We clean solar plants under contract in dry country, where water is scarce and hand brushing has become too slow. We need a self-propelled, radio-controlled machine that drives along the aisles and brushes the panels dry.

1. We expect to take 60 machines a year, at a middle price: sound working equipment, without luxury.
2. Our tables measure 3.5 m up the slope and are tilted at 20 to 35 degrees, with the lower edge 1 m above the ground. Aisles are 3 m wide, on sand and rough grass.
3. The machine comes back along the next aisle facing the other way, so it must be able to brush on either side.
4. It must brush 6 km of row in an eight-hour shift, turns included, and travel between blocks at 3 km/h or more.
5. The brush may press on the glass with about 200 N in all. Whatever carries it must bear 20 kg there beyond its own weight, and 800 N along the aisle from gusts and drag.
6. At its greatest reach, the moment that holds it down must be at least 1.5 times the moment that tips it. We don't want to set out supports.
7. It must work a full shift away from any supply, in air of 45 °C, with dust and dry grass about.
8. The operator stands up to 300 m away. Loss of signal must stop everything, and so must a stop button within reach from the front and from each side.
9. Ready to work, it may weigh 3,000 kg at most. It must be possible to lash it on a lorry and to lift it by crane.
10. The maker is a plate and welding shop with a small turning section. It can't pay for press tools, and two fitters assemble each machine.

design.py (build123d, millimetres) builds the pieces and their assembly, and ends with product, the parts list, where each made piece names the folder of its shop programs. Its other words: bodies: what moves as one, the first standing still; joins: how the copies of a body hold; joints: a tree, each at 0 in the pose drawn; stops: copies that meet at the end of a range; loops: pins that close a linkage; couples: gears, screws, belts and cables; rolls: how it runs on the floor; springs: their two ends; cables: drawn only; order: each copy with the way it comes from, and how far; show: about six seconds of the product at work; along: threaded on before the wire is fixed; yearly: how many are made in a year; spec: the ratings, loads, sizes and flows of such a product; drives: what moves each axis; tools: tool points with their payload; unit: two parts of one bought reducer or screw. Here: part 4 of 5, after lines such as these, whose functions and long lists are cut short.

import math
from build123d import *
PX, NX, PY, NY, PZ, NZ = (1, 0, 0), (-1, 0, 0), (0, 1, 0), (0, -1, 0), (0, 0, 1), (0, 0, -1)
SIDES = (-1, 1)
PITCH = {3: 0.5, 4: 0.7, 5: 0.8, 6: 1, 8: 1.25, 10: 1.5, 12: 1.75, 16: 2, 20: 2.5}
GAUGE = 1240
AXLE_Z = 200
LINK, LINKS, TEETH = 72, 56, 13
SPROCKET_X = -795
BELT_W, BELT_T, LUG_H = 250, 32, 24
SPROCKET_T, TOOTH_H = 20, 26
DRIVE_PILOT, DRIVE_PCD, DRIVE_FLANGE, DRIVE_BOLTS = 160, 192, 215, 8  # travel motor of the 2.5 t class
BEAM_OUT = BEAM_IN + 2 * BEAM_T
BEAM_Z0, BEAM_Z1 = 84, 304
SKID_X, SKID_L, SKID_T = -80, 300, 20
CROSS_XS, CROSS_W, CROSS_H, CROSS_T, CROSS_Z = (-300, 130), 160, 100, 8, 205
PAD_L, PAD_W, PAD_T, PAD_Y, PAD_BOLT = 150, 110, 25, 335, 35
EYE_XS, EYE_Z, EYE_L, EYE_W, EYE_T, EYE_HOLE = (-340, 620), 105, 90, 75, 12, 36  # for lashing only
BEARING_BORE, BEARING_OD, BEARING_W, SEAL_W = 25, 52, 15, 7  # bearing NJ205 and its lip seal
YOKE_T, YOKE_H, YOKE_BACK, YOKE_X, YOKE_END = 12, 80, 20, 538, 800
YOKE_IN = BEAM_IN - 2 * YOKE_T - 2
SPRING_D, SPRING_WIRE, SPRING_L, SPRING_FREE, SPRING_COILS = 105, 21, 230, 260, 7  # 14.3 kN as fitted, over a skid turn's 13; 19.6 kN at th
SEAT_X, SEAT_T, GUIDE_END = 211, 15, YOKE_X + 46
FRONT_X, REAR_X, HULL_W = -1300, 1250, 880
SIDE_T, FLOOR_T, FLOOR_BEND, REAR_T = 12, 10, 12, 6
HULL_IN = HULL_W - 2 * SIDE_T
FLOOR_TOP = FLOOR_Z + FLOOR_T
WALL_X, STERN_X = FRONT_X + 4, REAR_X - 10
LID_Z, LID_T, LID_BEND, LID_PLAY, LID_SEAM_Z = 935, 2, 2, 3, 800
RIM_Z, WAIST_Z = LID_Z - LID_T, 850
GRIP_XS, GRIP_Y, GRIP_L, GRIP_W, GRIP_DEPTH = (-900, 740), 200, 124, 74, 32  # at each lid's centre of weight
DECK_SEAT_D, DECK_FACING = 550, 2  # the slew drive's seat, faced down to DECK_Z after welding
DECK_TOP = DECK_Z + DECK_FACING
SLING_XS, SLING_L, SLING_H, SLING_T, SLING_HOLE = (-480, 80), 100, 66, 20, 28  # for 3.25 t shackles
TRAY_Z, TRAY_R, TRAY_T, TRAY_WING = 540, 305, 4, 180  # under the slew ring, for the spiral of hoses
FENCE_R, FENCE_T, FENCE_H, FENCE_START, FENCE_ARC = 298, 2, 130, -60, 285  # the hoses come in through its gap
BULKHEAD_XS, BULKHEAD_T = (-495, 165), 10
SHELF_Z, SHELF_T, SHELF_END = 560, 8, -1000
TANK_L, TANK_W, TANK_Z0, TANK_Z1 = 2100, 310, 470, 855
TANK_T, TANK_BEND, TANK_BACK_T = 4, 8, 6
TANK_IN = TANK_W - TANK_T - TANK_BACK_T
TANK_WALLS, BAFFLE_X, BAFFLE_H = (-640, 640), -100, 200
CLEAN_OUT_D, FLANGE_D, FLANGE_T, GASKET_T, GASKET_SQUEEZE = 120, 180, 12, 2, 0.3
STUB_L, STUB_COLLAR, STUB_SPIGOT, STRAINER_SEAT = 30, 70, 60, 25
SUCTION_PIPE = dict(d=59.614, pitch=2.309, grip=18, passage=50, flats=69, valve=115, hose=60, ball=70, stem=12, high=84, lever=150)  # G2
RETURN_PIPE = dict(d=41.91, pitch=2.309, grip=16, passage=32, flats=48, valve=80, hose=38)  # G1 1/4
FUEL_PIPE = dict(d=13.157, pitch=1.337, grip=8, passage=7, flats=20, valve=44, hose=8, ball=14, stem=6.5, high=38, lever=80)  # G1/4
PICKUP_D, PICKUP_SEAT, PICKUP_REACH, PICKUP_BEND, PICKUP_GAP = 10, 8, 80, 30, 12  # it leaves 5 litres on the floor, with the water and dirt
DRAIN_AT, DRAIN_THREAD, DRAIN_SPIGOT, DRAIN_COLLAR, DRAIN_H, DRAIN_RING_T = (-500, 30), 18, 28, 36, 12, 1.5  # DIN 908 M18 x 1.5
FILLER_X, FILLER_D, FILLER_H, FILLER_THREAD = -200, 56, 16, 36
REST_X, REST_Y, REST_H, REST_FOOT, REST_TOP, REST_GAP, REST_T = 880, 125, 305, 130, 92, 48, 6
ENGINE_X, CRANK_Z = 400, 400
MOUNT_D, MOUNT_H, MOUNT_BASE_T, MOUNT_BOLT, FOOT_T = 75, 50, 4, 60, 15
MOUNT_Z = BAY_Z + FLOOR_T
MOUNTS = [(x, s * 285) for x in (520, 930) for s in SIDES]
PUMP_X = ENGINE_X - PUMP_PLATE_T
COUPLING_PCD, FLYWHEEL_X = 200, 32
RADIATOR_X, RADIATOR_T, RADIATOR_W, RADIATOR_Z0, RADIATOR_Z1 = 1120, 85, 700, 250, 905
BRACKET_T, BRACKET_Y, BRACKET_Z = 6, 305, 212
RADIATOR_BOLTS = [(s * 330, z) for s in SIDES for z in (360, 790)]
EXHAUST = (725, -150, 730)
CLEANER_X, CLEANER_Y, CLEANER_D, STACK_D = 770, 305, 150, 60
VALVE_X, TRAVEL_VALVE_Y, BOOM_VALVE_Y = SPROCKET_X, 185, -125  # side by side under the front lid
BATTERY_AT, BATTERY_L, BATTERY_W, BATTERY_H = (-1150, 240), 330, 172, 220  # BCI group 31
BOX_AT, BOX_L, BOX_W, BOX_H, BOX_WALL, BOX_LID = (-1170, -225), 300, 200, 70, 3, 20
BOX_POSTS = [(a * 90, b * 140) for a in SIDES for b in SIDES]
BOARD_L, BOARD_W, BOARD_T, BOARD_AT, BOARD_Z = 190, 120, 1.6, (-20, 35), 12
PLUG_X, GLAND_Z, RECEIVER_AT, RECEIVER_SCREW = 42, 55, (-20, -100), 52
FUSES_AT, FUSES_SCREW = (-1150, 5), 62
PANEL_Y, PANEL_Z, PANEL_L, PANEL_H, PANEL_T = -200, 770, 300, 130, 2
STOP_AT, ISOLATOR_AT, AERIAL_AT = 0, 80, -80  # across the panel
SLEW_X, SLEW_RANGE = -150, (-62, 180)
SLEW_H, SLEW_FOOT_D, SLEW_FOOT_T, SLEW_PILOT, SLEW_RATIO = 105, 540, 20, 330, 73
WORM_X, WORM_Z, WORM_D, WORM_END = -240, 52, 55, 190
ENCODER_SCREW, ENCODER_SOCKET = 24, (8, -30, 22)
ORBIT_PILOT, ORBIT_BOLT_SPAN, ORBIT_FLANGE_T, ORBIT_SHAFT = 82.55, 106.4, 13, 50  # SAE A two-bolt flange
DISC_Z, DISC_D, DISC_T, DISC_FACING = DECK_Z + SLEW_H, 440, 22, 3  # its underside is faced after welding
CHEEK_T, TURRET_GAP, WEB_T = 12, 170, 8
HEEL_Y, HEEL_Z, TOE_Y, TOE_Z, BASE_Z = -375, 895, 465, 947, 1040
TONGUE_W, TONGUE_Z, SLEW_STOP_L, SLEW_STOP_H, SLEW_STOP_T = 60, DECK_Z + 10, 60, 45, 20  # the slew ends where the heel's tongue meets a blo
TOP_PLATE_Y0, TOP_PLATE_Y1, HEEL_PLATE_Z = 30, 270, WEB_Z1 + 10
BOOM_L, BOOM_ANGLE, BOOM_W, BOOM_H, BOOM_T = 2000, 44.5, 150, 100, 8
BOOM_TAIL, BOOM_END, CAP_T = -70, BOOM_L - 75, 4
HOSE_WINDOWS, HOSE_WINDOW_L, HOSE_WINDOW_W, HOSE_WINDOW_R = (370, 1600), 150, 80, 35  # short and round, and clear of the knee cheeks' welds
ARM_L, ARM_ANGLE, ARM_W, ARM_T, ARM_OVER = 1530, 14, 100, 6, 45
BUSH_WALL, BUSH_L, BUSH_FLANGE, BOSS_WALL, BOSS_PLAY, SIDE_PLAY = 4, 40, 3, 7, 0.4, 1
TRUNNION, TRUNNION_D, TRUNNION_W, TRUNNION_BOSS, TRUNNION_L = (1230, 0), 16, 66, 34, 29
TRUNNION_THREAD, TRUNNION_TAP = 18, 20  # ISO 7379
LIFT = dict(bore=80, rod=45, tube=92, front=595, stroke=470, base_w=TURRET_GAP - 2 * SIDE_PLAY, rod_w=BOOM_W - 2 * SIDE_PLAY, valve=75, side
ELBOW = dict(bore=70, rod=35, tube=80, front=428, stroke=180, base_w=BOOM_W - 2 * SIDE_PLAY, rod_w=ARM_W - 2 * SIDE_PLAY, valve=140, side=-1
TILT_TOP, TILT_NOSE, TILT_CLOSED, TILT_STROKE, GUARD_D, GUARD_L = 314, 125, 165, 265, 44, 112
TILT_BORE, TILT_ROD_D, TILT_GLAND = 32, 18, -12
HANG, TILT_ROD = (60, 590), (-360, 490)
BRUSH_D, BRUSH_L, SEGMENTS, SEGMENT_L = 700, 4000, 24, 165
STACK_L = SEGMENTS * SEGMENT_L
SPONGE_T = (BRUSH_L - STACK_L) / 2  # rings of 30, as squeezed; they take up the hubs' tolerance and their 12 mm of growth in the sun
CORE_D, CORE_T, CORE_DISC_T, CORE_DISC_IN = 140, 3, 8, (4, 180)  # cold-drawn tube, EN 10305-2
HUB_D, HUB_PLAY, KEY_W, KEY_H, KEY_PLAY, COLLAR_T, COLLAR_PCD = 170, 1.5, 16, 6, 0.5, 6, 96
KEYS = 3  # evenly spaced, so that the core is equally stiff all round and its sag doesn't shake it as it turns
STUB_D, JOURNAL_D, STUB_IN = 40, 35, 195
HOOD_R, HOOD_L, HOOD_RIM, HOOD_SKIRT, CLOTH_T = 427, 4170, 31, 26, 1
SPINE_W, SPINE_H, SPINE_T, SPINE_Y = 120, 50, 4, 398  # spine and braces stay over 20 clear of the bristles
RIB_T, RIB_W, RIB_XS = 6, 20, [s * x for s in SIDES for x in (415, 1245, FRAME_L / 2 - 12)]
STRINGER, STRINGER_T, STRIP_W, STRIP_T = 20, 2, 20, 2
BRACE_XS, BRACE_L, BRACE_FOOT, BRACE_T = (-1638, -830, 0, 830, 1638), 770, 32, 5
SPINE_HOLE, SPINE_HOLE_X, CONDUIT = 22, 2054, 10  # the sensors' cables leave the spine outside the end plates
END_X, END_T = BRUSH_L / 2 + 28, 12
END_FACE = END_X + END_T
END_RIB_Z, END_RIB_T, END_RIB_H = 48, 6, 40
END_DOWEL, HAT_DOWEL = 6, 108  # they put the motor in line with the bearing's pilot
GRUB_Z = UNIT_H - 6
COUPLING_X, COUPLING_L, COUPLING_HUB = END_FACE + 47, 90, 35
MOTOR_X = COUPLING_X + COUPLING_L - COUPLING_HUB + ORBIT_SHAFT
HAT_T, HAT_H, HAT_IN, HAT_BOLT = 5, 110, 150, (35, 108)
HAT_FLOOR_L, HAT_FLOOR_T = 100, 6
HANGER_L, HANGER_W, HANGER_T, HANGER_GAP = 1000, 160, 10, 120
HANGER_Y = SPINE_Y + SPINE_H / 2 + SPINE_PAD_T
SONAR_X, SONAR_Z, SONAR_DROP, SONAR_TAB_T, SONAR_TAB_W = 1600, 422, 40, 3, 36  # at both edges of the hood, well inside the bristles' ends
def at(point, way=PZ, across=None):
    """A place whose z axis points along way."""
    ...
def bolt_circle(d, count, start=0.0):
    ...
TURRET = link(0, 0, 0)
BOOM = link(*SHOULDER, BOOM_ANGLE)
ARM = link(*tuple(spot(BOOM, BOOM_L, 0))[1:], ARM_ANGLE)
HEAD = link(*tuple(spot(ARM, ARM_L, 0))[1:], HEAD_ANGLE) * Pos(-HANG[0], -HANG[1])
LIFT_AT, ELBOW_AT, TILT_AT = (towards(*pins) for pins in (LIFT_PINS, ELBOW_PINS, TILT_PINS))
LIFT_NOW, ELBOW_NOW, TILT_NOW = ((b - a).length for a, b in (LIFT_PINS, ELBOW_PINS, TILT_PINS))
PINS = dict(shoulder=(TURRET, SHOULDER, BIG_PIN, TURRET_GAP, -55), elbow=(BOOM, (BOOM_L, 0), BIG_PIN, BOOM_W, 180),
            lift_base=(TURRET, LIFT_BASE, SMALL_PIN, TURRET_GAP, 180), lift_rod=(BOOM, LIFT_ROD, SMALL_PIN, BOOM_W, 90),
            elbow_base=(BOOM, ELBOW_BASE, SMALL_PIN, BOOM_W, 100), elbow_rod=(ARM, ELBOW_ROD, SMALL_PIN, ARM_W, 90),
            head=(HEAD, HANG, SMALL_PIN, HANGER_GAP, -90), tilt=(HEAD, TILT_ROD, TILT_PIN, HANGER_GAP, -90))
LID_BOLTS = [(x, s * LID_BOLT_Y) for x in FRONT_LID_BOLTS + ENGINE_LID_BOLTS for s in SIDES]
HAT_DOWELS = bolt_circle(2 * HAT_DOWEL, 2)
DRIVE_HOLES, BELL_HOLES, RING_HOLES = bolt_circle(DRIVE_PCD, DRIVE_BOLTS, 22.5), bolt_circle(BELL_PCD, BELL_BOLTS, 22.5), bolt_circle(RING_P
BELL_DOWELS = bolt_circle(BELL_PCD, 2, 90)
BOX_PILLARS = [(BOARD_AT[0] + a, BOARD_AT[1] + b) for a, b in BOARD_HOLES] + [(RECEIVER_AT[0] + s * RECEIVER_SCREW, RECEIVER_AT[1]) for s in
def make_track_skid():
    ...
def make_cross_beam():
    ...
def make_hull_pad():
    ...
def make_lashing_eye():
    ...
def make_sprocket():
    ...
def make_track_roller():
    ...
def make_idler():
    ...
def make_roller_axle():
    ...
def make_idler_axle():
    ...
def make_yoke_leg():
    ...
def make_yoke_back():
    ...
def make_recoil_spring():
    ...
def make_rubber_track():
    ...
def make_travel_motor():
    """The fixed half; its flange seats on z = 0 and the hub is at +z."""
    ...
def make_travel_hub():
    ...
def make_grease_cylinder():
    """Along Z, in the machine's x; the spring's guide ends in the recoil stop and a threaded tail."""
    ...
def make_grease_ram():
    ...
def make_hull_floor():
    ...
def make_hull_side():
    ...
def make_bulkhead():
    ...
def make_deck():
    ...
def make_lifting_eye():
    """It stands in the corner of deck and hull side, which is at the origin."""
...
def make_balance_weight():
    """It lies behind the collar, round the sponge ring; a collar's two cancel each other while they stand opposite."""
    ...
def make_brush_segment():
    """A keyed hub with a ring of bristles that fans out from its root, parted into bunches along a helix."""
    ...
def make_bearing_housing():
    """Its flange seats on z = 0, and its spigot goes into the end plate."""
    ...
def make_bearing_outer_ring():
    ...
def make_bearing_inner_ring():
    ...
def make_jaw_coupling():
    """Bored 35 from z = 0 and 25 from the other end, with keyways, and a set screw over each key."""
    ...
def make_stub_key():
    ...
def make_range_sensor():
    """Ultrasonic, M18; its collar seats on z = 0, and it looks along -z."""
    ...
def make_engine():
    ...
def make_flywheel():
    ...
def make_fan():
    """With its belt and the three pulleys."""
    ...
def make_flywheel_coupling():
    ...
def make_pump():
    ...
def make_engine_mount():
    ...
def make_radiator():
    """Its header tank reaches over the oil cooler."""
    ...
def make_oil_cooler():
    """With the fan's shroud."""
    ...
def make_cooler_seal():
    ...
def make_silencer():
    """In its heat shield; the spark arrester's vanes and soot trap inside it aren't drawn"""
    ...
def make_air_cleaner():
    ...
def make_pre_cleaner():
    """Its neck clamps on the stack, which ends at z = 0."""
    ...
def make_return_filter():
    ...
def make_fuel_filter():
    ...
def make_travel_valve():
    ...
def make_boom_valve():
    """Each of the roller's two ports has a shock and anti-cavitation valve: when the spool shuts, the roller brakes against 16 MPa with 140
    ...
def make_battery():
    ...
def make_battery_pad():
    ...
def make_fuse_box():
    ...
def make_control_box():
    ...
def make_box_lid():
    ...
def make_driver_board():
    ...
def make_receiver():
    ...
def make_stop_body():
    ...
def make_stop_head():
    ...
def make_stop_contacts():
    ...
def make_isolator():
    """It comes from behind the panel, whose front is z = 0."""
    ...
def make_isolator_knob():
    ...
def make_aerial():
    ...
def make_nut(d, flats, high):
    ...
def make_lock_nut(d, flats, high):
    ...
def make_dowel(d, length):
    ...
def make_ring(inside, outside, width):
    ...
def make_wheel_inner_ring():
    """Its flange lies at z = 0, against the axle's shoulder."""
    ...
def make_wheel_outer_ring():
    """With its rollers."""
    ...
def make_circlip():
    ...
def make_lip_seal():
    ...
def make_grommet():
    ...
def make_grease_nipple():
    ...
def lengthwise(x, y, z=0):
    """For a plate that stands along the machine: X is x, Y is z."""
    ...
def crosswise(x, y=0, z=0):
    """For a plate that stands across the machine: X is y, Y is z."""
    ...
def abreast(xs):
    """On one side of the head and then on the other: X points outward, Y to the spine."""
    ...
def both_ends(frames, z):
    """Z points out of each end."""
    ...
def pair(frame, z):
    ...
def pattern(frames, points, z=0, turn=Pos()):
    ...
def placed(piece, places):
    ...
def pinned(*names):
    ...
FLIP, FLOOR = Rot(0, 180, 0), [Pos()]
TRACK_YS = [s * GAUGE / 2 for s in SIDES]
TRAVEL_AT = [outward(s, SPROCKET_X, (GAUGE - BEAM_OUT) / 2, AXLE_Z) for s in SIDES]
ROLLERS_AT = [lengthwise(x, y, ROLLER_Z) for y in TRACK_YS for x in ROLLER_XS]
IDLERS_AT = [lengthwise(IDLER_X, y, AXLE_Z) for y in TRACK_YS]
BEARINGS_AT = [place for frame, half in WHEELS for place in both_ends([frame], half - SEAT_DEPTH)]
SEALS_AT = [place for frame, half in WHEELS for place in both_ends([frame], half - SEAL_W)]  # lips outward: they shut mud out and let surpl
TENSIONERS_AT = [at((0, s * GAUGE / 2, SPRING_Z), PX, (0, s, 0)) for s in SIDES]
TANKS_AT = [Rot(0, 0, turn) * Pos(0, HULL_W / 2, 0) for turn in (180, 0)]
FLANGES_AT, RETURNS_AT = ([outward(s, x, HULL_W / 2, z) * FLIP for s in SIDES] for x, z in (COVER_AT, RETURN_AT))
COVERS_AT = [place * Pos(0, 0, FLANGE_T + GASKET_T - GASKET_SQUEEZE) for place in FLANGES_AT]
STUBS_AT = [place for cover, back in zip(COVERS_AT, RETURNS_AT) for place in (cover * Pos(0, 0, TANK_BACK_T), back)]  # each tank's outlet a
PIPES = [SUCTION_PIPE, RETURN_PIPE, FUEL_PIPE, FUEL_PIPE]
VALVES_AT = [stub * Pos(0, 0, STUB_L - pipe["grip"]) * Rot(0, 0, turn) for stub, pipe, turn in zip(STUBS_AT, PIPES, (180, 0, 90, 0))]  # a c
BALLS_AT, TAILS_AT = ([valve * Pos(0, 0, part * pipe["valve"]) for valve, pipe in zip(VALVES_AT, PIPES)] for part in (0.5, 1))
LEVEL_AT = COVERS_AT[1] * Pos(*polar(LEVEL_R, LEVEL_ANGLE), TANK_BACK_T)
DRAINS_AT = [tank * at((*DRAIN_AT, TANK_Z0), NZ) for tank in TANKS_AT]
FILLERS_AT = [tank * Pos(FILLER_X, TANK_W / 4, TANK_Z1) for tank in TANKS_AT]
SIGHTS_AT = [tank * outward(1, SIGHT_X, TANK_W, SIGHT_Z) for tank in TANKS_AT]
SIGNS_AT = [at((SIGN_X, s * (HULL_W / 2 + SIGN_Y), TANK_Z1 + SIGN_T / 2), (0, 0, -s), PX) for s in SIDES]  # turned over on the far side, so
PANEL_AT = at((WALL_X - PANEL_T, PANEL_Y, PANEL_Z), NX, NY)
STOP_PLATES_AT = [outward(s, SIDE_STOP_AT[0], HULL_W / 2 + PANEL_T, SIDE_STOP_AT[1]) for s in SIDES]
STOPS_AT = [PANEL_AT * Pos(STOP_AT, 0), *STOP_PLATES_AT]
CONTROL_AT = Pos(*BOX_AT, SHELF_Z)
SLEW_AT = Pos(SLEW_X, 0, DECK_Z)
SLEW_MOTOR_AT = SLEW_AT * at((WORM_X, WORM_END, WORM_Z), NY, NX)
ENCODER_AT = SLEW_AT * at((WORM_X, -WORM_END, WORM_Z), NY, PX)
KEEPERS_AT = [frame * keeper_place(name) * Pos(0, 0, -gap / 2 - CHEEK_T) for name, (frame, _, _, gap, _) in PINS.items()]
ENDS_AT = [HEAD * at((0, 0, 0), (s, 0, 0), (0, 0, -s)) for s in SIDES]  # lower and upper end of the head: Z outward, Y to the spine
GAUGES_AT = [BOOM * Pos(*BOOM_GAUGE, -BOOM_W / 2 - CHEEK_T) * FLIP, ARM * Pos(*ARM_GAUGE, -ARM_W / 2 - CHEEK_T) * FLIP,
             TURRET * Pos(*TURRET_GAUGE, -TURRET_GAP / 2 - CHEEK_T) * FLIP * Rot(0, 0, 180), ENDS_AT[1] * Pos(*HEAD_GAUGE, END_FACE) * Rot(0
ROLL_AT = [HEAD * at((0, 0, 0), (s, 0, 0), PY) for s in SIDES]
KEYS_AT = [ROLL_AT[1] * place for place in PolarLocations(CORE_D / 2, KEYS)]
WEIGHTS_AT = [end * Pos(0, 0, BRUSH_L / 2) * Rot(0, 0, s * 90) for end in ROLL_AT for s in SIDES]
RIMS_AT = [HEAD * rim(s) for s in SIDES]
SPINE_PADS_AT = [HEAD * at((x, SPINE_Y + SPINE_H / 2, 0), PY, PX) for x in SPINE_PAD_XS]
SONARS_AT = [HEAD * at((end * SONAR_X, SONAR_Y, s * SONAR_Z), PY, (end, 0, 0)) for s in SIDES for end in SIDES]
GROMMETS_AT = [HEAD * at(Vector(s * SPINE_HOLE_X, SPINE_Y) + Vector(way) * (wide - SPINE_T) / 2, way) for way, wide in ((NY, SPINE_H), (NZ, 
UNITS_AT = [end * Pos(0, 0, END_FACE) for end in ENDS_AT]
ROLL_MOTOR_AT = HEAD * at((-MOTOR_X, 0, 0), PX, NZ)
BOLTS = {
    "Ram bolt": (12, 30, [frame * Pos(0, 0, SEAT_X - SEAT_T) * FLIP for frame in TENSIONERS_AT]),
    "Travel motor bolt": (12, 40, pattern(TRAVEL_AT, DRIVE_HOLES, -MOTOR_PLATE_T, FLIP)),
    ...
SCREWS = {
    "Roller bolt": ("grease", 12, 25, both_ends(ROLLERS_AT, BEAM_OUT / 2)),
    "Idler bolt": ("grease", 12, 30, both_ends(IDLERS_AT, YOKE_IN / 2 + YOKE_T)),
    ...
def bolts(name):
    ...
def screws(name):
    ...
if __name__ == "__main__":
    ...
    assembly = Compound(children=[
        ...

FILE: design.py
        *placed(make_track_skid(), [lengthwise(SKID_X, y, BEAM_Z1) for y in TRACK_YS]),  # Track skid
        *placed(make_cross_beam(), [lengthwise(x, 0, CROSS_Z) for x in CROSS_XS]),  # Cross beam
        *placed(make_hull_pad(), [Pos(x, s * PAD_Y, CROSS_Z + CROSS_H / 2) for x in CROSS_XS for s in SIDES]),  # Hull pad
        *placed(make_lashing_eye(), [Pos(x, s * (GAUGE - BEAM_OUT) / 2, EYE_Z) * Rot(0, 0, 90 + 90 * s) for s in SIDES for x in EYE_XS]),  # Lashing eye
        *placed(make_track_roller(), ROLLERS_AT),  # Track roller
        *placed(make_roller_axle(), ROLLERS_AT),  # Roller axle
        *placed(make_idler(), IDLERS_AT),  # Idler
        *placed(make_idler_axle(), IDLERS_AT),  # Idler axle
        *placed(make_wheel_inner_ring(), BEARINGS_AT),  # Wheel bearing inner ring
        *placed(make_wheel_outer_ring(), BEARINGS_AT),  # Wheel bearing outer ring
        *placed(make_circlip(), [place * Pos(0, 0, BEARING_W) for place in BEARINGS_AT]),  # Circlip
        *placed(make_lip_seal(), SEALS_AT),  # Wheel seal
        *placed(make_yoke_leg(), [lengthwise(0, y + s * (YOKE_IN + YOKE_T) / 2, AXLE_Z) for y in TRACK_YS for s in SIDES]),  # Yoke leg
        *placed(make_yoke_back(), [crosswise(YOKE_X, y, AXLE_Z) for y in TRACK_YS]),  # Yoke back
        *placed(make_recoil_spring(), [frame * Pos(0, 0, YOKE_X - SPRING_L) for frame in TENSIONERS_AT]),  # Recoil spring
        *placed(make_grease_cylinder(), TENSIONERS_AT),  # Grease cylinder
        *placed(make_grease_ram(), TENSIONERS_AT),  # Grease ram
        *placed(make_lock_nut(20, 30, 18), [frame * Pos(0, 0, YOKE_X + YOKE_BACK) for frame in TENSIONERS_AT]),  # Recoil nut
        *placed(make_travel_motor(), TRAVEL_AT),  # Travel motor
        *placed(make_travel_hub(), TRAVEL_AT),  # Travel hub
        *placed(make_sprocket(), [frame * Pos(0, 0, BEAM_OUT / 2) for frame in TRAVEL_AT]),  # Sprocket
        *placed(make_rubber_track(), [lengthwise(SPROCKET_X, y, AXLE_Z) for y in TRACK_YS]),  # Rubber track
        *screws("Roller bolt"),  # Roller bolt
        *screws("Idler bolt"),  # Idler bolt
        *bolts("Ram bolt"),  # Ram bolt
        *bolts("Travel motor bolt"),  # Travel motor bolt
        *bolts("Sprocket bolt"),  # Sprocket bolt

        Pos() * make_hull_floor(),  # Hull floor-1
        *placed(make_hull_side(), [lengthwise(0, s * (HULL_W - SIDE_T) / 2) for s in SIDES]),  # Hull side
        *placed(make_bulkhead(), [crosswise(x) for x in BULKHEAD_XS]),  # Bulkhead
        SLEW_AT * make_deck(),  # Deck-1
        *placed(make_slew_stop(), [SLEW_AT * Rot(0, 0, end) * lengthwise(0, HEEL_Y + WEB_T, DECK_FACING) * Rot(0, turn, 0) * Pos(-TONGUE_W / 2, 0) for end, turn in zip(SLEW_RANGE, (0, 180))]),  # Slew stop
        *placed(make_lifting_eye(), [at((x, s * HULL_IN / 2, DECK_TOP), (-s, 0, 0), (0, -s, 0)) for x in SLING_XS for s in SIDES]),  # Lifting eye
        Pos(SLEW_X, 0, TRAY_Z) * make_hose_tray(),  # Hose tray-1
        Pos(SLEW_X, 0, TRAY_Z) * Rot(0, 0, FENCE_START) * make_hose_fence(),  # Hose fence-1
        crosswise(STERN_X) * make_rear_wall(),  # Rear wall-1
        crosswise(STERN_X + REAR_T) * make_grille(),  # Grille-1
        Pos(0, 0, SHELF_Z) * make_shelf(),  # Shelf-1
        *placed(make_radiator_bracket(), [at((RADIATOR_X - BRACKET_T / 2, 0, 0), (s, 0, 0), (0, s, 0)) for s in SIDES]),  # Radiator bracket
        crosswise(RADIATOR_X - BRACKET_T / 2, 0, BRACKET_Z) * make_radiator_sill(),  # Radiator sill-1
        *placed(make_lid_lug(), [Pos(x, y, RIM_Z) * Rot(0, 0, 180 * (y < 0)) for x, y in LID_BOLTS]),  # Lid lug
        Pos(0, 0, LID_Z) * make_front_lid(),  # Front lid-1
        Pos(0, 0, LID_Z) * make_engine_lid(),  # Engine lid-1
        *placed(make_lid_grip(), [Pos(x, s * GRIP_Y, LID_Z) * Rot(0, 0, 90 - 90 * s) for x in GRIP_XS for s in SIDES]),  # Lid grip
        *bolts("Hull bolt"),  # Hull bolt
        *bolts("Lid bolt"),  # Lid bolt
        *bolts("Grille bolt"),  # Grille bolt
        *placed(make_tank_shell(), TANKS_AT),  # Tank shell
        *placed(make_tank_back(), [Pos(0, y) for y in (-HULL_W / 2 - TANK_BACK_T, HULL_W / 2)]),  # Tank back
        *placed(make_tank_bottom(), [tank * Pos(0, TANK_BACK_T, 0) for tank in TANKS_AT]),  # Tank bottom
        *placed(make_tank_wall(), [tank * crosswise(x) for tank in TANKS_AT for x in TANK_WALLS]),  # Tank wall
        *placed(make_tank_end(), [tank * crosswise(s * (TANK_L - TANK_T) / 2) for tank in TANKS_AT for s in SIDES]),  # Tank end
        *placed(make_tank_baffle(), [crosswise(BAFFLE_X, s * (HULL_W / 2 + TANK_BACK_T + TANK_IN / 2) - TANK_IN / 2, TANK_Z0 + TANK_T) for s in SIDES]),  # Tank baffle
        *placed(make_tank_flange(), FLANGES_AT),  # Tank flange
        *placed(make_cover_gasket(), [place * Pos(0, 0, FLANGE_T) for place in FLANGES_AT]),  # Cover gasket
        COVERS_AT[0] * make_tank_cover(),  # Tank cover-1
        COVERS_AT[1] * make_diesel_cover(),  # Diesel cover-1
        COVERS_AT[0] * FLIP * make_strainer(),  # Strainer-1
        *placed(make_drain_boss(), DRAINS_AT),  # Drain boss
        *placed(make_ring(DRAIN_THREAD + 0.2, 22, DRAIN_RING_T), [place * Pos(0, 0, DRAIN_H) for place in DRAINS_AT]),  # Drain ring
        *placed(make_drain_plug(), [place * Pos(0, 0, DRAIN_H + DRAIN_RING_T) for place in DRAINS_AT]),  # Drain plug
        STUBS_AT[0] * make_suction_stub(),  # Suction stub-1
        STUBS_AT[1] * make_return_stub(),  # Return stub-1
        *placed(make_fuel_stub(), STUBS_AT[2:]),  # Fuel stub
        STUBS_AT[2] * Pos(0, 0, PICKUP_SEAT - TANK_BACK_T) * make_pickup_pipe(),  # Pickup pipe-1
        LEVEL_AT * make_level_switch(),  # Level switch-1
        VALVES_AT[0] * make_suction_valve(),  # Suction valve-1
        BALLS_AT[0] * make_suction_lever(),  # Suction lever-1
        TAILS_AT[0] * make_suction_tail(),  # Suction tail-1
        VALVES_AT[1] * make_oil_check_valve(),  # Oil check valve-1
        TAILS_AT[1] * make_return_elbow(),  # Return elbow-1
        VALVES_AT[2] * make_fuel_cock(),  # Fuel cock-1
        BALLS_AT[2] * make_fuel_lever(),  # Fuel lever-1
        VALVES_AT[3] * make_fuel_check_valve(),  # Fuel check valve-1
        *placed(make_fuel_tail(), TAILS_AT[2:]),  # Fuel tail
        *placed(make_filler_neck(), FILLERS_AT),  # Filler neck
        *placed(make_filler_cap(), [place * Pos(0, 0, 4) for place in FILLERS_AT]),  # Filler cap
        *placed(make_sight_gauge(), SIGHTS_AT),  # Sight gauge
        *placed(make_lifting_plate(), SIGNS_AT),  # Lifting plate
        *placed(make_gauge_pad(), [place * Pos(0, 0, -TANK_T) for place in SIGHTS_AT]),  # Gauge pad
        *placed(make_rest_cheek(), [TANKS_AT[1] * crosswise(REST_X + s * (REST_GAP + REST_T) / 2, REST_Y, TANK_Z1) for s in SIDES]),  # Rest cheek
        TANKS_AT[1] * lengthwise(REST_X, REST_Y, TANK_Z1) * make_rest_web(),  # Rest web-1
        *bolts("Tank bolt"),  # Tank bolt
        *bolts("Cover bolt"),  # Cover bolt
        *screws("Gauge bolt"),  # Gauge bolt

        Pos() * make_engine(),  # Engine-1
        Pos() * make_flywheel(),  # Flywheel-1
        Pos() * make_fan(),  # Fan-1
        Pos() * make_flywheel_coupling(),  # Flywheel coupling-1
        crosswise(PUMP_X, 0, CRANK_Z) * make_pump_plate(),  # Pump plate-1
        *placed(make_dowel(10, 24), pattern([crosswise(PUMP_X, 0, CRANK_Z)], BELL_DOWELS)),  # Bell dowel
        Pos() * make_pump(),  # Pump-1
        *placed(make_engine_mount(), pattern(FLOOR, MOUNTS, MOUNT_Z)),  # Engine mount
        *placed(make_lock_nut(12, 18, 10.8), pattern(FLOOR, MOUNTS, MOUNT_Z + MOUNT_H + FOOT_T)),  # Mount nut
        Pos() * make_radiator(),  # Radiator-1
        Pos() * make_oil_cooler(),  # Oil cooler-1
        Pos() * make_cooler_seal(),  # Cooler seal-1
        Pos() * make_silencer(),  # Silencer-1
        Pos() * make_air_cleaner(),  # Air cleaner-1
        Pos(CLEANER_X, CLEANER_Y, LID_Z + 30) * make_pre_cleaner(),  # Pre-cleaner-1
        Pos() * make_return_filter(),  # Return filter-1
        Pos() * make_fuel_filter(),  # Fuel filter-1
        Pos(VALVE_X, TRAVEL_VALVE_Y, FLOOR_TOP) * make_travel_valve(),  # Travel valve-1
        Pos(VALVE_X, BOOM_VALVE_Y, FLOOR_TOP) * make_boom_valve(),  # Boom valve-1
        *bolts("Engine bolt"),  # Engine bolt
        *bolts("Flywheel bolt"),  # Flywheel bolt
        *bolts("Bell bolt"),  # Bell bolt
        *bolts("Pump bolt"),  # Pump bolt
        *bolts("Radiator bolt"),  # Radiator bolt
        *bolts("Silencer bolt"),  # Silencer bolt
        *bolts("Cleaner bolt"),  # Cleaner bolt
        *bolts("Filter bolt"),  # Filter bolt
        *bolts("Valve bolt"),  # Valve bolt

        Pos(*BATTERY_AT, SHELF_Z) * make_battery(),  # Battery-1
        Pos(*BATTERY_AT, SHELF_Z + BATTERY_H) * make_battery_pad(),  # Battery pad-1
        Pos(*BATTERY_AT, SHELF_Z) * make_battery_strap(),  # Battery strap-1
        *placed(make_battery_stop(), [Pos(*BATTERY_AT, SHELF_Z) * Rot(0, 0, turn) * Pos(0, BATTERY_L / 2) for turn in (0, 180)]),  # Battery stop
        Pos(*FUSES_AT, SHELF_Z) * make_fuse_box(),  # Fuse box-1
        CONTROL_AT * make_control_box(),  # Control box-1
        CONTROL_AT * Pos(0, 0, BOX_H) * make_box_lid(),  # Box lid-1
        CONTROL_AT * Pos(*BOARD_AT, BOARD_Z) * make_driver_board(),  # Driver board-1
        CONTROL_AT * Pos(*RECEIVER_AT, BOARD_Z) * make_receiver(),  # Receiver-1
        PANEL_AT * make_switch_panel(),  # Switch panel-1
        *placed(make_stop_plate(), STOP_PLATES_AT),  # Stop plate
        *placed(make_stop_body(), STOPS_AT),  # Stop button body
        *placed(make_stop_head(), STOPS_AT),  # Stop button head
        *placed(make_stop_contacts(), STOPS_AT),  # Stop button contacts
        PANEL_AT * Pos(ISOLATOR_AT, 0) * make_isolator(),  # Isolator-1
        PANEL_AT * Pos(ISOLATOR_AT, 0) * make_isolator_knob(),  # Isolator knob-1
        *screws("Knob screw"),  # Knob screw
        *placed(make_nut(22, 27, 3), [place * Pos(0, 0, -PANEL_T) * FLIP for place in STOPS_AT] + [PANEL_AT * Pos(ISOLATOR_AT, 0)]),  # Switch nut
        PANEL_AT * Pos(AERIAL_AT, 0) * make_aerial(),  # Aerial-1
        PANEL_AT * Pos(AERIAL_AT, 0, -PANEL_T) * FLIP * make_nut(12, 17, 4),  # Aerial nut-1
        *bolts("Panel bolt"),  # Panel bolt
        *bolts("Strap bolt"),  # Strap bolt
        *bolts("Shelf bolt"),  # Shelf bolt
        *screws("Box screw"),  # Box screw
        *screws("Board screw"),  # Board screw

        SLEW_AT * make_slew_housing(),  # Slew housing-1
        SLEW_AT * make_slew_ring(),  # Slew ring-1
        SLEW_MOTOR_AT * make_slew_worm(),  # Slew worm-1
        ENCODER_AT * make_slew_encoder(),  # Slew encoder-1
        *screws("Encoder screw"),  # Encoder screw
        *placed(make_orbital_motor(), [SLEW_MOTOR_AT, ROLL_MOTOR_AT]),  # Orbital motor
        *placed(make_orbital_shaft(), [SLEW_MOTOR_AT, ROLL_MOTOR_AT]),  # Orbital motor shaft
        Pos(SLEW_X, 0, DISC_Z) * make_turret_disc(),  # Turret disc-1
        *placed(make_turret_cheek(), pair(TURRET, (TURRET_GAP + CHEEK_T) / 2)),  # Turret cheek
        TURRET * make_turret_web(),  # Turret web-1
        TURRET * Pos(HEEL_Y + WEB_T, HEEL_Z + 10) * Rot(0, 0, 90) * Rot(90, 0, 0) * make_heel_plate(),  # Heel plate-1
        TURRET * Pos(TOE_Y - WEB_T, TOE_Z + 6) * Rot(0, 0, 90) * Rot(90, 0, 0) * make_toe_plate(),  # Toe plate-1
        TURRET * Pos(TOP_PLATE_Y0, BASE_Z - WEB_T) * Rot(90, 0, 0) * make_turret_top(),  # Turret top-1
        *bolts("Slew bolt"),  # Slew bolt
        *bolts("Turret bolt"),  # Turret bolt
        *screws("Motor screw"),  # Motor screw

        BOOM * make_boom_tube(),  # Boom tube-1
        BOOM * at((BOOM_TAIL, 0, 0), NX, PY) * make_boom_cap(),  # Boom cap-1
        *placed(make_window_trim(), [BOOM * at((x, -BOOM_H / 2, 0), NY, PX) for x in HOSE_WINDOWS]),  # Window trim

        BOOM * make_shoulder_boss(),  # Shoulder boss-1
        *placed(make_lift_lug(), pair(BOOM, (BOOM_W + CHEEK_T) / 2)),  # Lift lug
        *placed(make_knee_cheek(), pair(BOOM, (BOOM_W + CHEEK_T) / 2)),  # Knee cheek
        ARM * make_arm_tube(),  # Arm tube-1
        ARM * crosswise(ARM_L + ARM_OVER) * make_arm_cap(),  # Arm cap-1
        ARM * make_elbow_boss(),  # Elbow boss-1
        ARM * Pos(ARM_L, 0) * make_tip_boss(),  # Tip boss-1
        *placed(make_trunnion_boss(), pair(ARM * Pos(*TRUNNION), (TRUNNION_W + TRUNNION_L + SIDE_PLAY) / 2)),  # Trunnion boss
        *placed(make_ring(TRUNNION_D, TRUNNION_D + 2.02, 20), both_ends([ARM * Pos(*TRUNNION)], (TRUNNION_W + SIDE_PLAY) / 2)),  # Trunnion bush
        *placed(make_arm_lug(), pair(ARM, (ARM_W + CHEEK_T) / 2)),  # Arm lug
        *placed(make_boom_bush(), both_ends([BOOM], boss_length(TURRET_GAP) / 2) + both_ends([ARM], boss_length(BOOM_W) / 2)),  # Boom bush
        *placed(make_head_bush(), both_ends([ARM * Pos(ARM_L, 0)], boss_length(HANGER_GAP) / 2)),  # Head bush
        *placed(make_shoulder_pin(), pinned("shoulder")),  # Shoulder pin
        *placed(make_elbow_pin(), pinned("elbow")),  # Elbow pin
        *placed(make_toe_pin(), pinned("lift_base")),  # Toe pin
        *placed(make_cylinder_pin(), pinned("lift_rod", "elbow_base")),  # Cylinder pin
        *placed(make_lug_pin(), pinned("elbow_rod")),  # Lug pin
        *placed(make_head_pin(), pinned("head")),  # Head pin
        *placed(make_tilt_pin(), pinned("tilt")),  # Tilt pin
        *placed(make_keeper(), KEEPERS_AT),  # Keeper
        *placed(make_grease_nipple(), [pinned(name)[0] * Pos(0, 0, pin_ends(name)[0]) * FLIP for name in PINS]),  # Grease nipple
        *bolts("Keeper bolt"),  # Keeper bolt
        LIFT_AT * make_lift_barrel(),  # Lift barrel-1
        LIFT_AT * Pos(LIFT_NOW, 0) * make_lift_rod(),  # Lift rod-1
        ELBOW_AT * make_elbow_barrel(),  # Elbow barrel-1
        ELBOW_AT * Pos(ELBOW_NOW, 0) * make_elbow_rod(),  # Elbow rod-1
        TILT_AT * make_tilt_barrel(),  # Tilt barrel-1
        TILT_AT * Pos(TILT_NOW, 0) * make_tilt_rod(),  # Tilt rod-1
        *placed(make_trunnion_screw(), both_ends([TILT_AT], TRUNNION_W / 2)),  # Trunnion screw
        *placed(make_inclinometer(), GAUGES_AT),  # Inclinometer
        *screws("Sensor screw"),  # Sensor screw

        HEAD * at((HANG[0], HANGER_Y, 0), PY, PX) * make_hanger_rail(),  # Hanger rail-1
        *placed(make_hanger_cheek(), pair(HEAD, (HANGER_GAP + CHEEK_T) / 2)),  # Hanger cheek
        HEAD * Pos(0, SPINE_Y) * make_spine(),  # Spine-1
        *placed(make_spine_pad(), SPINE_PADS_AT),  # Spine pad
        *placed(make_end_plate(), [end * Pos(0, 0, END_X) for end in ENDS_AT]),  # End plate
        *placed(make_end_rib(), [HEAD * at((end * END_FACE, 0, s * END_RIB_Z), (0, 0, end), (end, 0, 0)) for end in SIDES for s in SIDES]),  # End rib
        *placed(make_dowel(END_DOWEL, 20), pattern(ENDS_AT[:1], HAT_DOWELS, END_X)),  # End dowel
        *placed(make_hood_rib(), abreast(RIB_XS)),  # Hood rib
        *placed(make_stringer(), [place * Pos(0, 0, -STRINGER / 2) for place in RIMS_AT]),  # Stringer
        *placed(make_hood_brace(), abreast(BRACE_XS)),  # Hood brace
        *placed(make_sensor_tab(), abreast((-SONAR_X, SONAR_X))),  # Sensor tab
        *placed(make_grommet(), GROMMETS_AT),  # Grommet
        HEAD * make_hood(),  # Hood-1
        *placed(make_hood_end(), [end * Pos(0, 0, HOOD_L / 2) for end in ENDS_AT]),  # Hood end
        *placed(make_hood_strip(), [place * Pos(0, 0, CLOTH_T) for place in RIMS_AT]),  # Hood strip
        UNITS_AT[0] * make_motor_bracket(),  # Motor bracket-1
        HEAD * at((HAT_FLOOR_L / 2 + 2 - MOTOR_X, -HAT_H / 2, 0), PY, PX) * make_bracket_floor(),  # Bracket floor-1
        HEAD * make_rest_keel(),  # Rest keel-1
        *placed(make_nut(12, 18, 10.8), pattern([ROLL_MOTOR_AT], bolt_circle(ORBIT_BOLT_SPAN, 2), HAT_T)),  # Motor nut
        *placed(make_bearing_housing(), UNITS_AT),  # Bearing housing
        *placed(make_bearing_outer_ring(), UNITS_AT),  # Bearing outer ring
        *placed(make_bearing_inner_ring(), UNITS_AT),  # Bearing inner ring
        *placed(make_range_sensor(), SONARS_AT),  # Range sensor
        *placed(make_nut(18, 24, 4), [place * Pos(0, 0, -SONAR_TAB_T) * FLIP for place in SONARS_AT]),  # Sensor nut
        ROLL_AT[1] * make_core_tube(),  # Core tube-1
        *placed(make_core_disc(), [end * Pos(0, 0, BRUSH_L / 2 - inset) for end in ROLL_AT for inset in CORE_DISC_IN]),  # Core disc
        *placed(make_key_bar(), KEYS_AT),  # Key bar
        ROLL_AT[0] * Pos(0, 0, BRUSH_L / 2) * make_drive_stub(),  # Drive stub-1
        ROLL_AT[1] * Pos(0, 0, BRUSH_L / 2) * make_end_stub(),  # End stub-1
        *placed(make_brush_collar(), [end * Pos(0, 0, BRUSH_L / 2) for end in ROLL_AT]),  # Brush collar
        *placed(make_balance_weight(), WEIGHTS_AT),  # Balance weight
        *placed(make_brush_segment(), [ROLL_AT[1] * Pos(0, 0, (k + 0.5) * SEGMENT_L - STACK_L / 2) for k in range(SEGMENTS)]),  # Brush segment
        *placed(make_ring(CORE_D, HUB_D, SPONGE_T), [end * Pos(0, 0, STACK_L / 2) for end in ROLL_AT]),  # Sponge ring
        ROLL_AT[0] * at((JOURNAL_D / 2 - STUB_KEY[2], 0, COUPLING_X + 16), PX, PZ) * make_stub_key(),  # Stub key-1
        ROLL_AT[0] * Pos(0, 0, COUPLING_X) * make_jaw_coupling(),  # Jaw coupling-1
        *bolts("Hanger bolt"),  # Hanger bolt
        *screws("Bearing bolt"),  # Bearing bolt
        *bolts("Bracket bolt"),  # Bracket bolt
        *bolts("Collar bolt"),  # Collar bolt
        *bolts("Weight bolt"),  # Weight bolt
        *screws("Coupling screw"),  # Coupling screw
        *screws("Grub screw"),  # Grub screw
        *screws("Hood screw"),  # Hood screw
    ])


# Pieces
ORANGE, RED, BLACK, ZINC = "#f58216 paint", "#d9502a paint", "#2b2a28 paint", "zinc steel"
S235, S355, DC01, C45, ALLOY = "mild steel S235", "structural steel S355", "steel DC01", "steel C45", "alloy steel 42CrMo4"
MADE = [
    (S235, BLACK, "Track beam, Cross beam, Motor bracket, Bracket floor, Rest keel, Battery strap, Pump plate"),
    (S355, BLACK, "Beam cap, Spring seat, Guide rail, Idler cover, Far idler cover, Motor plate, Track skid, Hull pad, Lashing eye, Yoke leg, Yoke back"),
    ("wear steel 450 HB", BLACK, "Sprocket"),
    ("ductile iron", BLACK, "Idler"),
    (C45, BLACK, "Track roller"),
    (C45, "bright steel", "Roller axle, Idler axle"),
    ("spring steel", BLACK, "Recoil spring"),
    (S235, ORANGE, "Hull floor, Hull side, Bulkhead, Deck, Slew stop, Lifting eye, Hose tray, Hose fence, Rear wall, Grille, Shelf, Battery stop, Radiator bracket, Radiator sill, Lid lug, "
                   "Tank shell, Tank back, Tank bottom, Tank wall, Tank end, Tank baffle, Tank flange, Tank cover, Diesel cover, Drain boss, "
                   "Suction stub, Return stub, Fuel stub, Filler neck, Gauge pad, Rest cheek, Rest web"),
    (DC01, ORANGE, "Front lid, Engine lid, Switch panel, Stop plate"),
    (DC01, BLACK, "Lifting plate"),
    ("rubber NBR", "black rubber", "Cover gasket"),
    (S235, "bright steel", "Pickup pipe"),
    (S355, RED, "Turret disc, Turret cheek, Turret web, Heel plate, Toe plate, Turret top, Boom tube, Boom cap, Shoulder boss, Lift lug, Knee cheek, "
                "Arm tube, Arm cap, Elbow boss, Tip boss, Trunnion boss, Arm lug, Hanger rail, Hanger cheek"),
    ("phosphor bronze", "bronze", "Boom bush, Head bush"),
    (ALLOY, "bright steel", "Shoulder pin, Elbow pin, Toe pin, Cylinder pin, Lug pin, Head pin, Tilt pin"),
    (S235, ZINC, "Keeper, Brush collar, Balance weight"),
    (S235, BLACK, "Spine pad, Hood rib, Hood brace, Stringer, Sensor tab"),
    (S355, BLACK, "Spine, End plate, End rib, Core tube, Core disc, Key bar, Drive stub, End stub"),
    ("fabric", "#f5853a", "Hood, Hood end"),
    ("aluminium 6063-T6", ORANGE, "Hood strip"),
    ("FR4", "green", "Driver board"),
]


def thread(male, d, start, way, length, pitch=None):
    return {"male": male, "d": d, "pitch": pitch or PITCH[d], "from": list(start), "to": list(Vector(start) + Vector(way) * length)}


def tapped(d, starts, way, depth):
    return [thread(False, d, start, way, depth) for start in starts]


def unit(name, material, finish, grams, threads=(), **more):
    return {"bought": name, "material": material, "finish": finish, "grams": grams, **({"threads": list(threads)} if threads else {}), **more}


def flange_bolt(d, length):
    grade = "10.9" if d == 16 else "8.8"
    grams = round(0.00785 * (math.pi * d * d / 4 * length + 1.7 * d**3), 1)
    return unit(f"hex flange bolt M{d} x {length}, class {grade}, zinc plated, DIN 6921", f"steel, class {grade}", ZINC, grams, [thread(True, d, (0, 0, -2 * PITCH[d]), NZ, length - 2 * PITCH[d])])


def grease_bolt(d, length, grams):
    return unit(f"greaseable hexagon bolt M{d} x {length}, class 10.9, with flush nipple", "steel, class 10.9", ZINC, grams, [thread(True, d, (0, 0, -2 * PITCH[d]), NZ, length - 2 * PITCH[d])])


def panel_nut(d, pitch, flats, high, grams):
    return unit(f"thin panel nut M{d}x{pitch}, hexagon {flats}, {high} thick, brass", "brass", "nickel", grams, [thread(False, d, (0, 0, 0), PZ, high, pitch)])


def pipe_thread(male, pipe, z, way, more=0):
    return thread(male, pipe["d"], (0, 0, z), way, pipe["grip"] + more, pipe["pitch"])


def valve_threads(pipe):
    return [pipe_thread(False, pipe, z, way, 0.2 * pipe["grip"]) for z, way in ((0, PZ), (pipe["valve"], NZ))]


SUCTION_UNIT, COCK_UNIT = "full-bore shut-off cock for mineral oil, DN 50, G2 inside, FKM seals, with lever", "shut-off cock for diesel, DN 8, G1/4 inside, FKM seals, with lever"
TRAVEL_UNIT = "hydraulic travel motor 34/12 cm3, self-shifting, with planetary gearbox 45:1, spring brake and counterbalance valve, 3000 Nm at 14 MPa"
ENGINE_UNIT = ("diesel engine, 4 cylinders, 40 kW at 3000 rpm, 152 Nm from 1500 rpm, water-cooled, with pusher fan, 12 V starter, start relay, glow relay with 50 A fuse, "
               "stop solenoid, governor actuator, speed pick-up and 55 A alternator")
COOLER_UNIT = "cooling pack 700 x 655 x 85: engine radiator 30 kW with cap, behind an oil cooler 150 L/min, 0.3 kW/K, with fan shroud"
SLEW_UNIT = f"enclosed slew drive, 14 inch ball ring with self-locking worm gearbox {SLEW_RATIO}:1"
ORBITAL_UNIT = "orbital hydraulic motor 50 cm3, SAE A flange, 25 mm keyed shaft, 95 Nm at 14 MPa"
LIFT_UNIT, ELBOW_UNIT = (f"hydraulic cylinder {c['bore']}/{c['rod']} x {c['stroke']}, cross tubes for 30 mm pins, with load-holding valve, 180 bar" for c in (LIFT, ELBOW))
TILT_UNIT = f"hydraulic trunnion cylinder {TILT_BORE}/{TILT_ROD_D} x {TILT_STROKE}, nitrided rod with dust tube, load-holding valve, 180 bar"
ADJUSTER_UNIT = "grease track adjuster, 40 mm ram, with spring guide M20"
WHEEL_BEARING = "cylindrical roller bearing NJ205 C3, 25 x 52 x 15, 27 kN at rest"
BEARING_UNIT = "piloted round flange bearing unit UCFC207, self-aligning insert for a 35 mm shaft, spigot 90, four bolts on a 110 circle"
STOP_UNIT = "latching mushroom stop switch for a 22 mm hole, two opening contacts 10 A"
ISOLATOR_UNIT = "battery isolator switch 12 V 300 A with turning knob"
BOX_UNIT = "die-cast aluminium enclosure 300 x 200 x 90, IP66, with gasket and cable glands"
BOUGHT = {
    "Wheel bearing inner ring": unit(WHEEL_BEARING, "bearing steel 100Cr6", "bright steel", 38),
    "Wheel bearing outer ring": unit(WHEEL_BEARING, "bearing steel 100Cr6", "bright steel", 102),
    "Circlip": unit("bore circlip DIN 472 52 x 2, groove 55 x 2.15", "spring steel", "blackened spring steel", 8.8),
    "Wheel seal": unit("rotary shaft seal 25 x 52 x 7, triple lip against mud, nbr", "rubber NBR", "black rubber", 22),
    "Grease cylinder": unit(ADJUSTER_UNIT, "steel", BLACK, 3900, [thread(True, 20, (0, 0, GUIDE_END), NZ, 36)]),
    "Grease ram": unit(ADJUSTER_UNIT, "steel", "chrome", 1250, tapped(12, [(0, 0, SEAT_X)], PZ, 22)),
    "Roller bolt": grease_bolt(12, 25, 36),
    "Idler bolt": grease_bolt(12, 30, 40),
    "Recoil nut": {"bought": "ISO7040 M20"},
    "Travel motor": unit(TRAVEL_UNIT, "cast iron", BLACK, 19000, tapped(12, [(x, y, 0) for x, y in DRIVE_HOLES], PZ, 20)),
    "Travel hub": unit(TRAVEL_UNIT, "cast iron", BLACK, 13000, tapped(12, [(x, y, (BEAM_OUT - SPROCKET_T) / 2) for x, y in DRIVE_HOLES], NZ, 20)),
    "Rubber track": unit(f"rubber track {BELT_W} x {LINK} x {LINKS}, endless belt with steel cords and cores", "rubber", "black rubber", 85000, flexible=True),
    "Filler cap": unit("vented filler cap M36 x 1.5 with gasket", "PA6", "black plastic", 35, [thread(True, FILLER_THREAD, (0, 0, 0), NZ, 12, 1.5)]),
    "Strainer": unit("suction strainer 125 micron, 200 L/min, with bypass and clamp for a 60 mm pipe", "stainless steel 304", "bright steel", 620),
    "Suction valve": unit(SUCTION_UNIT, "brass", "nickel", 1500, valve_threads(SUCTION_PIPE)),
    "Suction lever": unit(SUCTION_UNIT, "steel", "red paint", 500),
    "Suction tail": unit("hose tail G2 for a 60 mm hose, straight", "steel", ZINC, 520, [pipe_thread(True, SUCTION_PIPE, 0, NZ)]),
    "Oil check valve": unit("in-line check valve G1 1/4, female, 200 L/min, opens at 0.35 bar, FKM seat", "steel", ZINC, 560, valve_threads(RETURN_PIPE)),
    "Return elbow": unit("adjustable elbow hose tail G1 1/4 for a 38 mm hose", "steel", ZINC, 520, [pipe_thread(True, RETURN_PIPE, 0, NZ)]),
    "Fuel cock": unit(COCK_UNIT, "brass", "nickel", 80, valve_threads(FUEL_PIPE)),
    "Fuel lever": unit(COCK_UNIT, "steel", "red paint", 30),
    "Fuel check valve": unit("in-line check valve G1/4, female, opens at 0.05 bar, FKM seat", "brass", "nickel", 80, valve_threads(FUEL_PIPE)),
    "Fuel tail": unit("hose tail G1/4 for an 8 mm fuel hose, straight", "brass", "brass", 25, [pipe_thread(True, FUEL_PIPE, 0, NZ)]),
    "Level switch": unit("side-mounted float switch M16 with seal, for diesel, reed contact 0.5 A, with plug", "stainless steel 304", "bright steel", 60, [thread(True, 16, (0, 0, 0), NZ, 12)]),
    "Drain plug": unit("screw plug DIN 908 M18 x 1.5", "steel", ZINC, 31.8, [thread(True, DRAIN_THREAD, (0, 0, -DRAIN_RING_T), NZ, 12 - DRAIN_RING_T, 1.5)]),
    "Drain ring": unit("copper sealing ring DIN 7603 A 18 x 22 x 1.5", "copper", "copper", 1.6),
    "Lid grip": unit("weld-in recessed grip 140 x 90, pressed steel", "steel", ORANGE, 210),
    "Sight gauge": unit("level sight gauge, 200 between its hollow M10 bolts, with its O-rings", "aluminium", "light grey paint", 260),
    "Gauge bolt": unit("hollow bolt M10 x 30 with seal, as sold with the sight gauge", "steel", ZINC, 26, [thread(True, 10, (0, 0, -12), NZ, 18)]),
    "Engine": unit(ENGINE_UNIT, "cast iron", "dark grey paint", 205000, tapped(10, [(ENGINE_X, y, CRANK_Z + z) for y, z in BELL_HOLES], PX, 20)
                   + tapped(8, [(EXHAUST[0] + s * 44, *EXHAUST[1:]) for s in SIDES], NZ, 16)),
    "Flywheel": unit(ENGINE_UNIT, "cast iron", "bright steel", 17000, tapped(8, [(ENGINE_X + FLYWHEEL_X, y, CRANK_Z + z) for y, z in bolt_circle(COUPLING_PCD, 6)], PX, 18)),
    "Fan": unit(ENGINE_UNIT, "PA6", "black plastic", 4500),
    "Flywheel coupling": unit("flywheel flange coupling with splined hub SAE B 13 teeth", "PA6-GF30", "black plastic", 1300),
    "Pump": unit("triple gear pump 25 + 19 + 6 cm3, SAE B two-bolt flange, 13-tooth spline, 21 MPa", "cast iron", BLACK, 20000),
    "Engine mount": unit("fail-safe flanged engine mount 75 x 50 with rebound and side stops, holes 120 apart, stud M12", "steel", ZINC, 720, [thread(True, 12, (0, 0, MOUNT_H), PZ, 37)]),
    "Mount nut": {"bought": "ISO7040 M12"},
    "Bell dowel": {"bought": "ISO2338 10x24"},
    "Radiator": unit(COOLER_UNIT, "aluminium", BLACK, 16000, tapped(10, [(RADIATOR_X, y, z) for y, z in RADIATOR_BOLTS[1::2]], PX, 18)),
    "Oil cooler": unit(COOLER_UNIT, "aluminium", BLACK, 10000, tapped(10, [(RADIATOR_X, y, z) for y, z in RADIATOR_BOLTS[::2]], PX, 18)),
    "Cooler seal": unit("self-adhesive EPDM sponge strip 700 x 30 x 40", "foam", "black rubber", 110),
    "Silencer": unit("spark-arresting exhaust silencer, EN 1834, with heat shield, rain drain and upright tail pipe", "steel", "blackened steel", 8500),
    "Air cleaner": unit("dry air cleaner, 6 inch, with bracket", "PP", "black plastic", 2600),
    "Pre-cleaner": unit("air pre-cleaner bowl with clamp for a 60 mm stack", "PP", ORANGE, 450),
    "Return filter": unit("spin-on return filter 10 micron, 150 L/min, with bypass and oil temperature sender", "aluminium", "white paint", 2300),
    "Fuel filter": unit("spin-on diesel filter with water separator and priming pump", "aluminium", "white paint", 1100),
    "Travel valve": unit("sectional proportional valve bank, 2 spools of 38 L/min, 12 V 1.5 A solenoids, with flow divider, relief and dump valve", "cast iron", BLACK, 18000),
    "Boom valve": unit("sectional proportional valve bank, 5 pressure-compensated spools of 2, 3.3, 27, 17 and 5.5 L/min, 12 V 1.5 A solenoids, with two inlets, relief and dump valves, "
                       "and a 16 MPa shock and anti-cavitation valve on each port of the 27 L/min spool", "cast iron", BLACK, 32000),
    "Battery": unit("lead-acid starter battery 12 V 105 Ah, BCI group 31", "PP", "black plastic", 27000),
    "Battery pad": unit("self-adhesive EPDM sponge strip 160 x 40 x 10", "foam", "black rubber", 10),
    "Fuse box": unit("fuse box 12 V, fuses 80 A and 30 A, with negative bus", "PA6", "black plastic", 420),
    "Control box": unit(BOX_UNIT, "aluminium", "light grey paint", 1900, tapped(4, [(x, y, BOX_H) for x, y in BOX_POSTS], NZ, 14) + tapped(3, [(x, y, BOARD_Z) for x, y in BOX_PILLARS], NZ, 9)),
    "Box lid": unit(BOX_UNIT, "aluminium", "light grey paint", 700),
    "Receiver": unit("safety radio receiver 433 MHz, 300 m, 5 V 0.2 A, serial output, two stop contacts that open on stop or loss of signal", "ABS", "black plastic", 110),
    "Stop button body": unit(STOP_UNIT, "PA6", "yellow plastic", 14, [thread(True, 22, (0, 0, -0.5), NZ, 12.5, 1.5)]),
    "Stop button head": unit(STOP_UNIT, "PA6", "red plastic", 14),
    "Stop button contacts": unit(STOP_UNIT, "PA6", "grey plastic", 28),
    "Isolator": unit(ISOLATOR_UNIT, "PA6", "black plastic", 190, [thread(True, 22, (0, 0, -PANEL_T), PZ, 18, 1.5), thread(False, 4, (0, 0, 16), NZ, 12)]),
    "Isolator knob": unit(ISOLATOR_UNIT, "PA6", "red plastic", 15),
    "Switch nut": panel_nut(22, 1.5, 27, 3, 6.4),
    "Aerial": unit("stub aerial 433 MHz, M12 stud", "ABS", "black plastic", 60, [thread(True, 12, (0, 0, 0), NZ, 14, 1)]),
    "Aerial nut": panel_nut(12, 1, 17, 4, 4.6),
    "Slew housing": unit(SLEW_UNIT, "ductile iron", BLACK, 39000, tapped(12, [(WORM_X + s * ORBIT_BOLT_SPAN / 2, WORM_END, WORM_Z) for s in SIDES], NY, 20)
                         + tapped(4, [(WORM_X + s * ENCODER_SCREW, -WORM_END, WORM_Z) for s in SIDES], PY, 9)),
    "Slew ring": unit(SLEW_UNIT, "steel", BLACK, 22000, tapped(16, [(x, y, SLEW_H) for x, y in RING_HOLES], NZ, 28)),
    "Slew worm": unit(SLEW_UNIT, "steel", "bright steel", 4000),
    "Slew encoder": unit("magnetic multi-turn absolute encoder, 36 mm, without shaft, CAN, 12 V 0.05 A, IP67", "aluminium", "black anodised", 130),
    "Orbital motor": unit(ORBITAL_UNIT, "cast iron", BLACK, 5000),
    "Orbital motor shaft": unit(ORBITAL_UNIT, "steel", "bright steel", 600),
    "Grease nipple": unit("straight cone-head grease nipple, thread M10 x 1", "steel", ZINC, 6.1, [thread(True, 10, (0, 0, 0), NZ, 5.5, 1)]),
    "Lift barrel": unit(LIFT_UNIT, "steel", RED, 15000),
    "Lift rod": unit(LIFT_UNIT, "steel", "chrome", 10500),
    "Elbow barrel": unit(ELBOW_UNIT, "steel", RED, 9200),
    "Elbow rod": unit(ELBOW_UNIT, "steel", "chrome", 4200),
    "Tilt barrel": unit(TILT_UNIT, "steel", "dark grey paint", 2550, [thread(False, 12, (0, 0, s * TRUNNION_W / 2), (0, 0, -s), TRUNNION_TAP) for s in SIDES]),
    "Tilt rod": unit(TILT_UNIT, "steel", "blackened steel", 1950),
    "Trunnion bush": unit("wrapped composite bush 16 x 18 x 20", "mild steel strip with sintered bronze and PTFE lining", "tin-plated steel", 8),
    "Window trim": unit("self-adhesive rubber edge trim, 8 x 8, cut to length", "rubber EPDM", "black rubber", 20),
    "Trunnion screw": unit("shoulder screw ISO 7379, 16 x 30, M12", "steel, class 12.9", "blackened steel", 96, [thread(True, 12, (0, 0, 0), NZ, TRUNNION_THREAD)]),
    "Inclinometer": unit("inclinometer, one axis, CAN, 12 V 0.05 A, IP67", "aluminium", "black anodised", 120),
    "End dowel": {"bought": "ISO2338 6x20"},
    "Motor nut": {"bought": "ISO4032 M12"},
    "Bearing housing": unit(BEARING_UNIT, "cast iron", BLACK, 1150),
    "Bearing outer ring": unit(BEARING_UNIT, "bearing steel 100Cr6", "bright steel", 264),
    "Bearing inner ring": unit(BEARING_UNIT, "bearing steel 100Cr6", "bright steel", 216, [thread(False, 8, (JOURNAL_D / 2, 0, GRUB_Z), PX, 5.5)]),
    "Range sensor": unit("ultrasonic range sensor M18, 0.1 to 1 m, CAN, 12 V 0.05 A", "brass", "nickel", 70, [thread(True, 18, (0, 0, 0), NZ, 40, 1)]),
    "Grommet": unit(f"rubber grommet for a {SPINE_HOLE} mm hole, {SPINE_HOLE} x {CONDUIT}, {SPINE_T} mm panel", "rubber", "black rubber", 4.5, flexible=True),
    "Sensor nut": panel_nut(18, 1, 24, 4, 8.7),
    "Brush segment": unit(f"roller brush segment {BRUSH_D} x {SEGMENT_L}, keyed PP hub with centring ribs for a {CORE_D} tube, soft PP bristles", "PP", "#c9a312 plastic", 1450),
    "Sponge ring": unit(f"firm EPDM sponge ring {CORE_D} x {HUB_D} x 30", "foam", "black rubber", 45),
    "Stub key": unit("parallel key DIN6885 A 10 x 8 x 32, steel C45", C45, "bright steel", 19),
    "Jaw coupling": unit("jaw coupling size 28, bores 35 and 25 with keyways, 160 Nm", "steel", "blackened steel", 1700,
                         [thread(False, 8, (d / 2 + 3.3, 0, z), PX, 29 - d / 2) for d, z in ((JOURNAL_D, 16), (25, COUPLING_L - 16))]),
    **{name: flange_bolt(d, length) for name, (d, length, _) in BOLTS.items()},
    **{name: {"bought": f"{standard} {'' if standard == 'TAPPING' else 'M'}{d}x{length}"} for name, (standard, d, length, _) in SCREWS.items() if standard not in ("hollow", "grease")},
}
PIECES = {name: {"folder": name.lower().replace(" ", "_"), "material": material, "finish": finish} for material, finish, names in MADE for name in names.split(", ")} | BOUGHT
PIECES["Filler neck"]["threads"] = [thread(False, FILLER_THREAD, (0, 0, 4), NZ, FILLER_H, 1.5)]
for stub, pipe in zip(("Suction stub", "Return stub", "Fuel stub"), PIPES):
    PIECES[stub]["threads"] = [pipe_thread(True, pipe, STUB_L, NZ, 2)]
PIECES["Drain boss"]["threads"] = [thread(False, DRAIN_THREAD, (0, 0, DRAIN_H), NZ, DRAIN_H + TANK_T, 1.5)]


def copies(name, *numbers):
    """copies("Pin", 2) is the second pin; copies("Pin", 2, 5), the second to the fifth; a fastener without numbers, all of them."""
    first, last = (numbers[0], numbers[-1]) if numbers else (1, len((BOLTS | SCREWS)[name][-1]))
    return [f"{name}-{k}" for k in range(first, last + 1)]


def ones(names, k=1):
    return [f"{name}-{k}" for name in names.split(", ")]


def twos(names, k=1):
    """The k-th pair of each."""
    return [f"{name}-{n}" for name in names.split(", ") for n in (2 * k - 1, 2 * k)]


def retainers(*names):
    """Keeper, bolts and nipple of each pin."""
    return [copy for name in names for k in [list(PINS).index(name) + 1] for copy in ones("Keeper, Grease nipple", k) + twos("Keeper bolt", k)]


def braces(k):
    return copies("Hood brace", (k - 1) * len(BRACE_XS) + 1, k * len(BRACE_XS))


TRACKS = {1: "near", 2: "far"}
ROLLERS = {k: f"{TRACKS[(k + 3) // 4]} roller {(k - 1) % 4 + 1}" for k in range(1, 9)}
PIN_COPIES = dict(zip(PINS, ones("Shoulder pin, Elbow pin, Toe pin") + twos("Cylinder pin") + ones("Lug pin, Head pin, Tilt pin")))
BODIES = {
    "chassis": [],
    **{f"{side} sprocket": ones("Sprocket, Travel hub", k) + copies("Sprocket bolt", DRIVE_BOLTS * (k - 1) + 1, DRIVE_BOLTS * k) for k, side in TRACKS.items()},
    **{f"{side} yoke": ones("Yoke back, Idler axle", k) + twos("Yoke leg, Idler bolt", k) + twos("Wheel bearing inner ring", 8 + k) for k, side in TRACKS.items()},
    **{f"{side} idler": ones("Idler", k) + twos("Wheel bearing outer ring, Circlip, Wheel seal", 8 + k) for k, side in TRACKS.items()},
    **{name: ones("Track roller", k) + twos("Wheel bearing outer ring, Circlip, Wheel seal", k) for k, name in ROLLERS.items()},
    "suction valve": ["Suction lever-1"], "fuel cock": ["Fuel lever-1"],
    "worm": ones("Slew worm, Orbital motor shaft"),
    "turret": ones("Slew ring, Turret disc, Turret web, Heel plate, Toe plate, Turret top, Shoulder pin, Toe pin") + twos("Turret cheek") + copies("Turret bolt") + retainers("shoulder", "lift_base")
    + ["Inclinometer-3"] + twos("Sensor screw", 3),
    "boom": ones("Boom tube, Boom cap, Shoulder boss, Elbow pin, Inclinometer") + twos("Lift lug, Knee cheek, Window trim, Boom bush, Cylinder pin, Sensor screw") + retainers("elbow", "lift_rod", "elbow_base"),
    "arm": ones("Arm tube, Arm cap, Elbow boss, Tip boss, Lug pin") + twos("Trunnion boss, Trunnion bush, Arm lug, Head bush") + twos("Boom bush, Sensor screw", 2) + ["Inclinometer-2"] + retainers("elbow_rod"),
    "head": ones("Hanger rail, Spine, Hood, Motor bracket, Bracket floor, Rest keel, Head pin, Tilt pin") + ["Orbital motor-2"] + twos("Motor screw", 2) + retainers("head", "tilt") + copies("Hood rib", 1, 2 * len(RIB_XS))
    + twos("Hanger cheek, Spine pad, End plate, Stringer, Hood end, Hood strip, Motor nut, Bearing housing, Bearing outer ring, End dowel")
    + [copy for k in (1, 2) for copy in twos("End rib, Sensor tab, Range sensor, Sensor nut", k)] + braces(1) + braces(2) + copies("Grommet", 1, len(GROMMETS_AT))
    + copies("Hanger bolt") + copies("Bearing bolt") + copies("Bracket bolt") + copies("Hood screw") + ["Inclinometer-4"] + twos("Sensor screw", 4),
    "brush": ones("Core tube, Drive stub, End stub, Stub key, Jaw coupling") + ["Orbital motor shaft-2"] + twos("Sponge ring, Brush collar, Bearing inner ring, Coupling screw, Grub screw")
    + copies("Key bar", 1, KEYS) + copies("Core disc", 1, 4) + copies("Brush segment", 1, SEGMENTS) + copies("Collar bolt") + copies("Balance weight", 1, 4) + copies("Weight bolt"),
    "lift barrel": ["Lift barrel-1"], "lift rod": ["Lift rod-1"], "elbow barrel": ["Elbow barrel-1"], "elbow rod": ["Elbow rod-1"],
    "tilt barrel": ["Tilt barrel-1"] + twos("Trunnion screw"), "tilt rod": ["Tilt rod-1"],
}


def joined(kind, first, *others):
    return [[first, other, kind] for group in others for other in group]
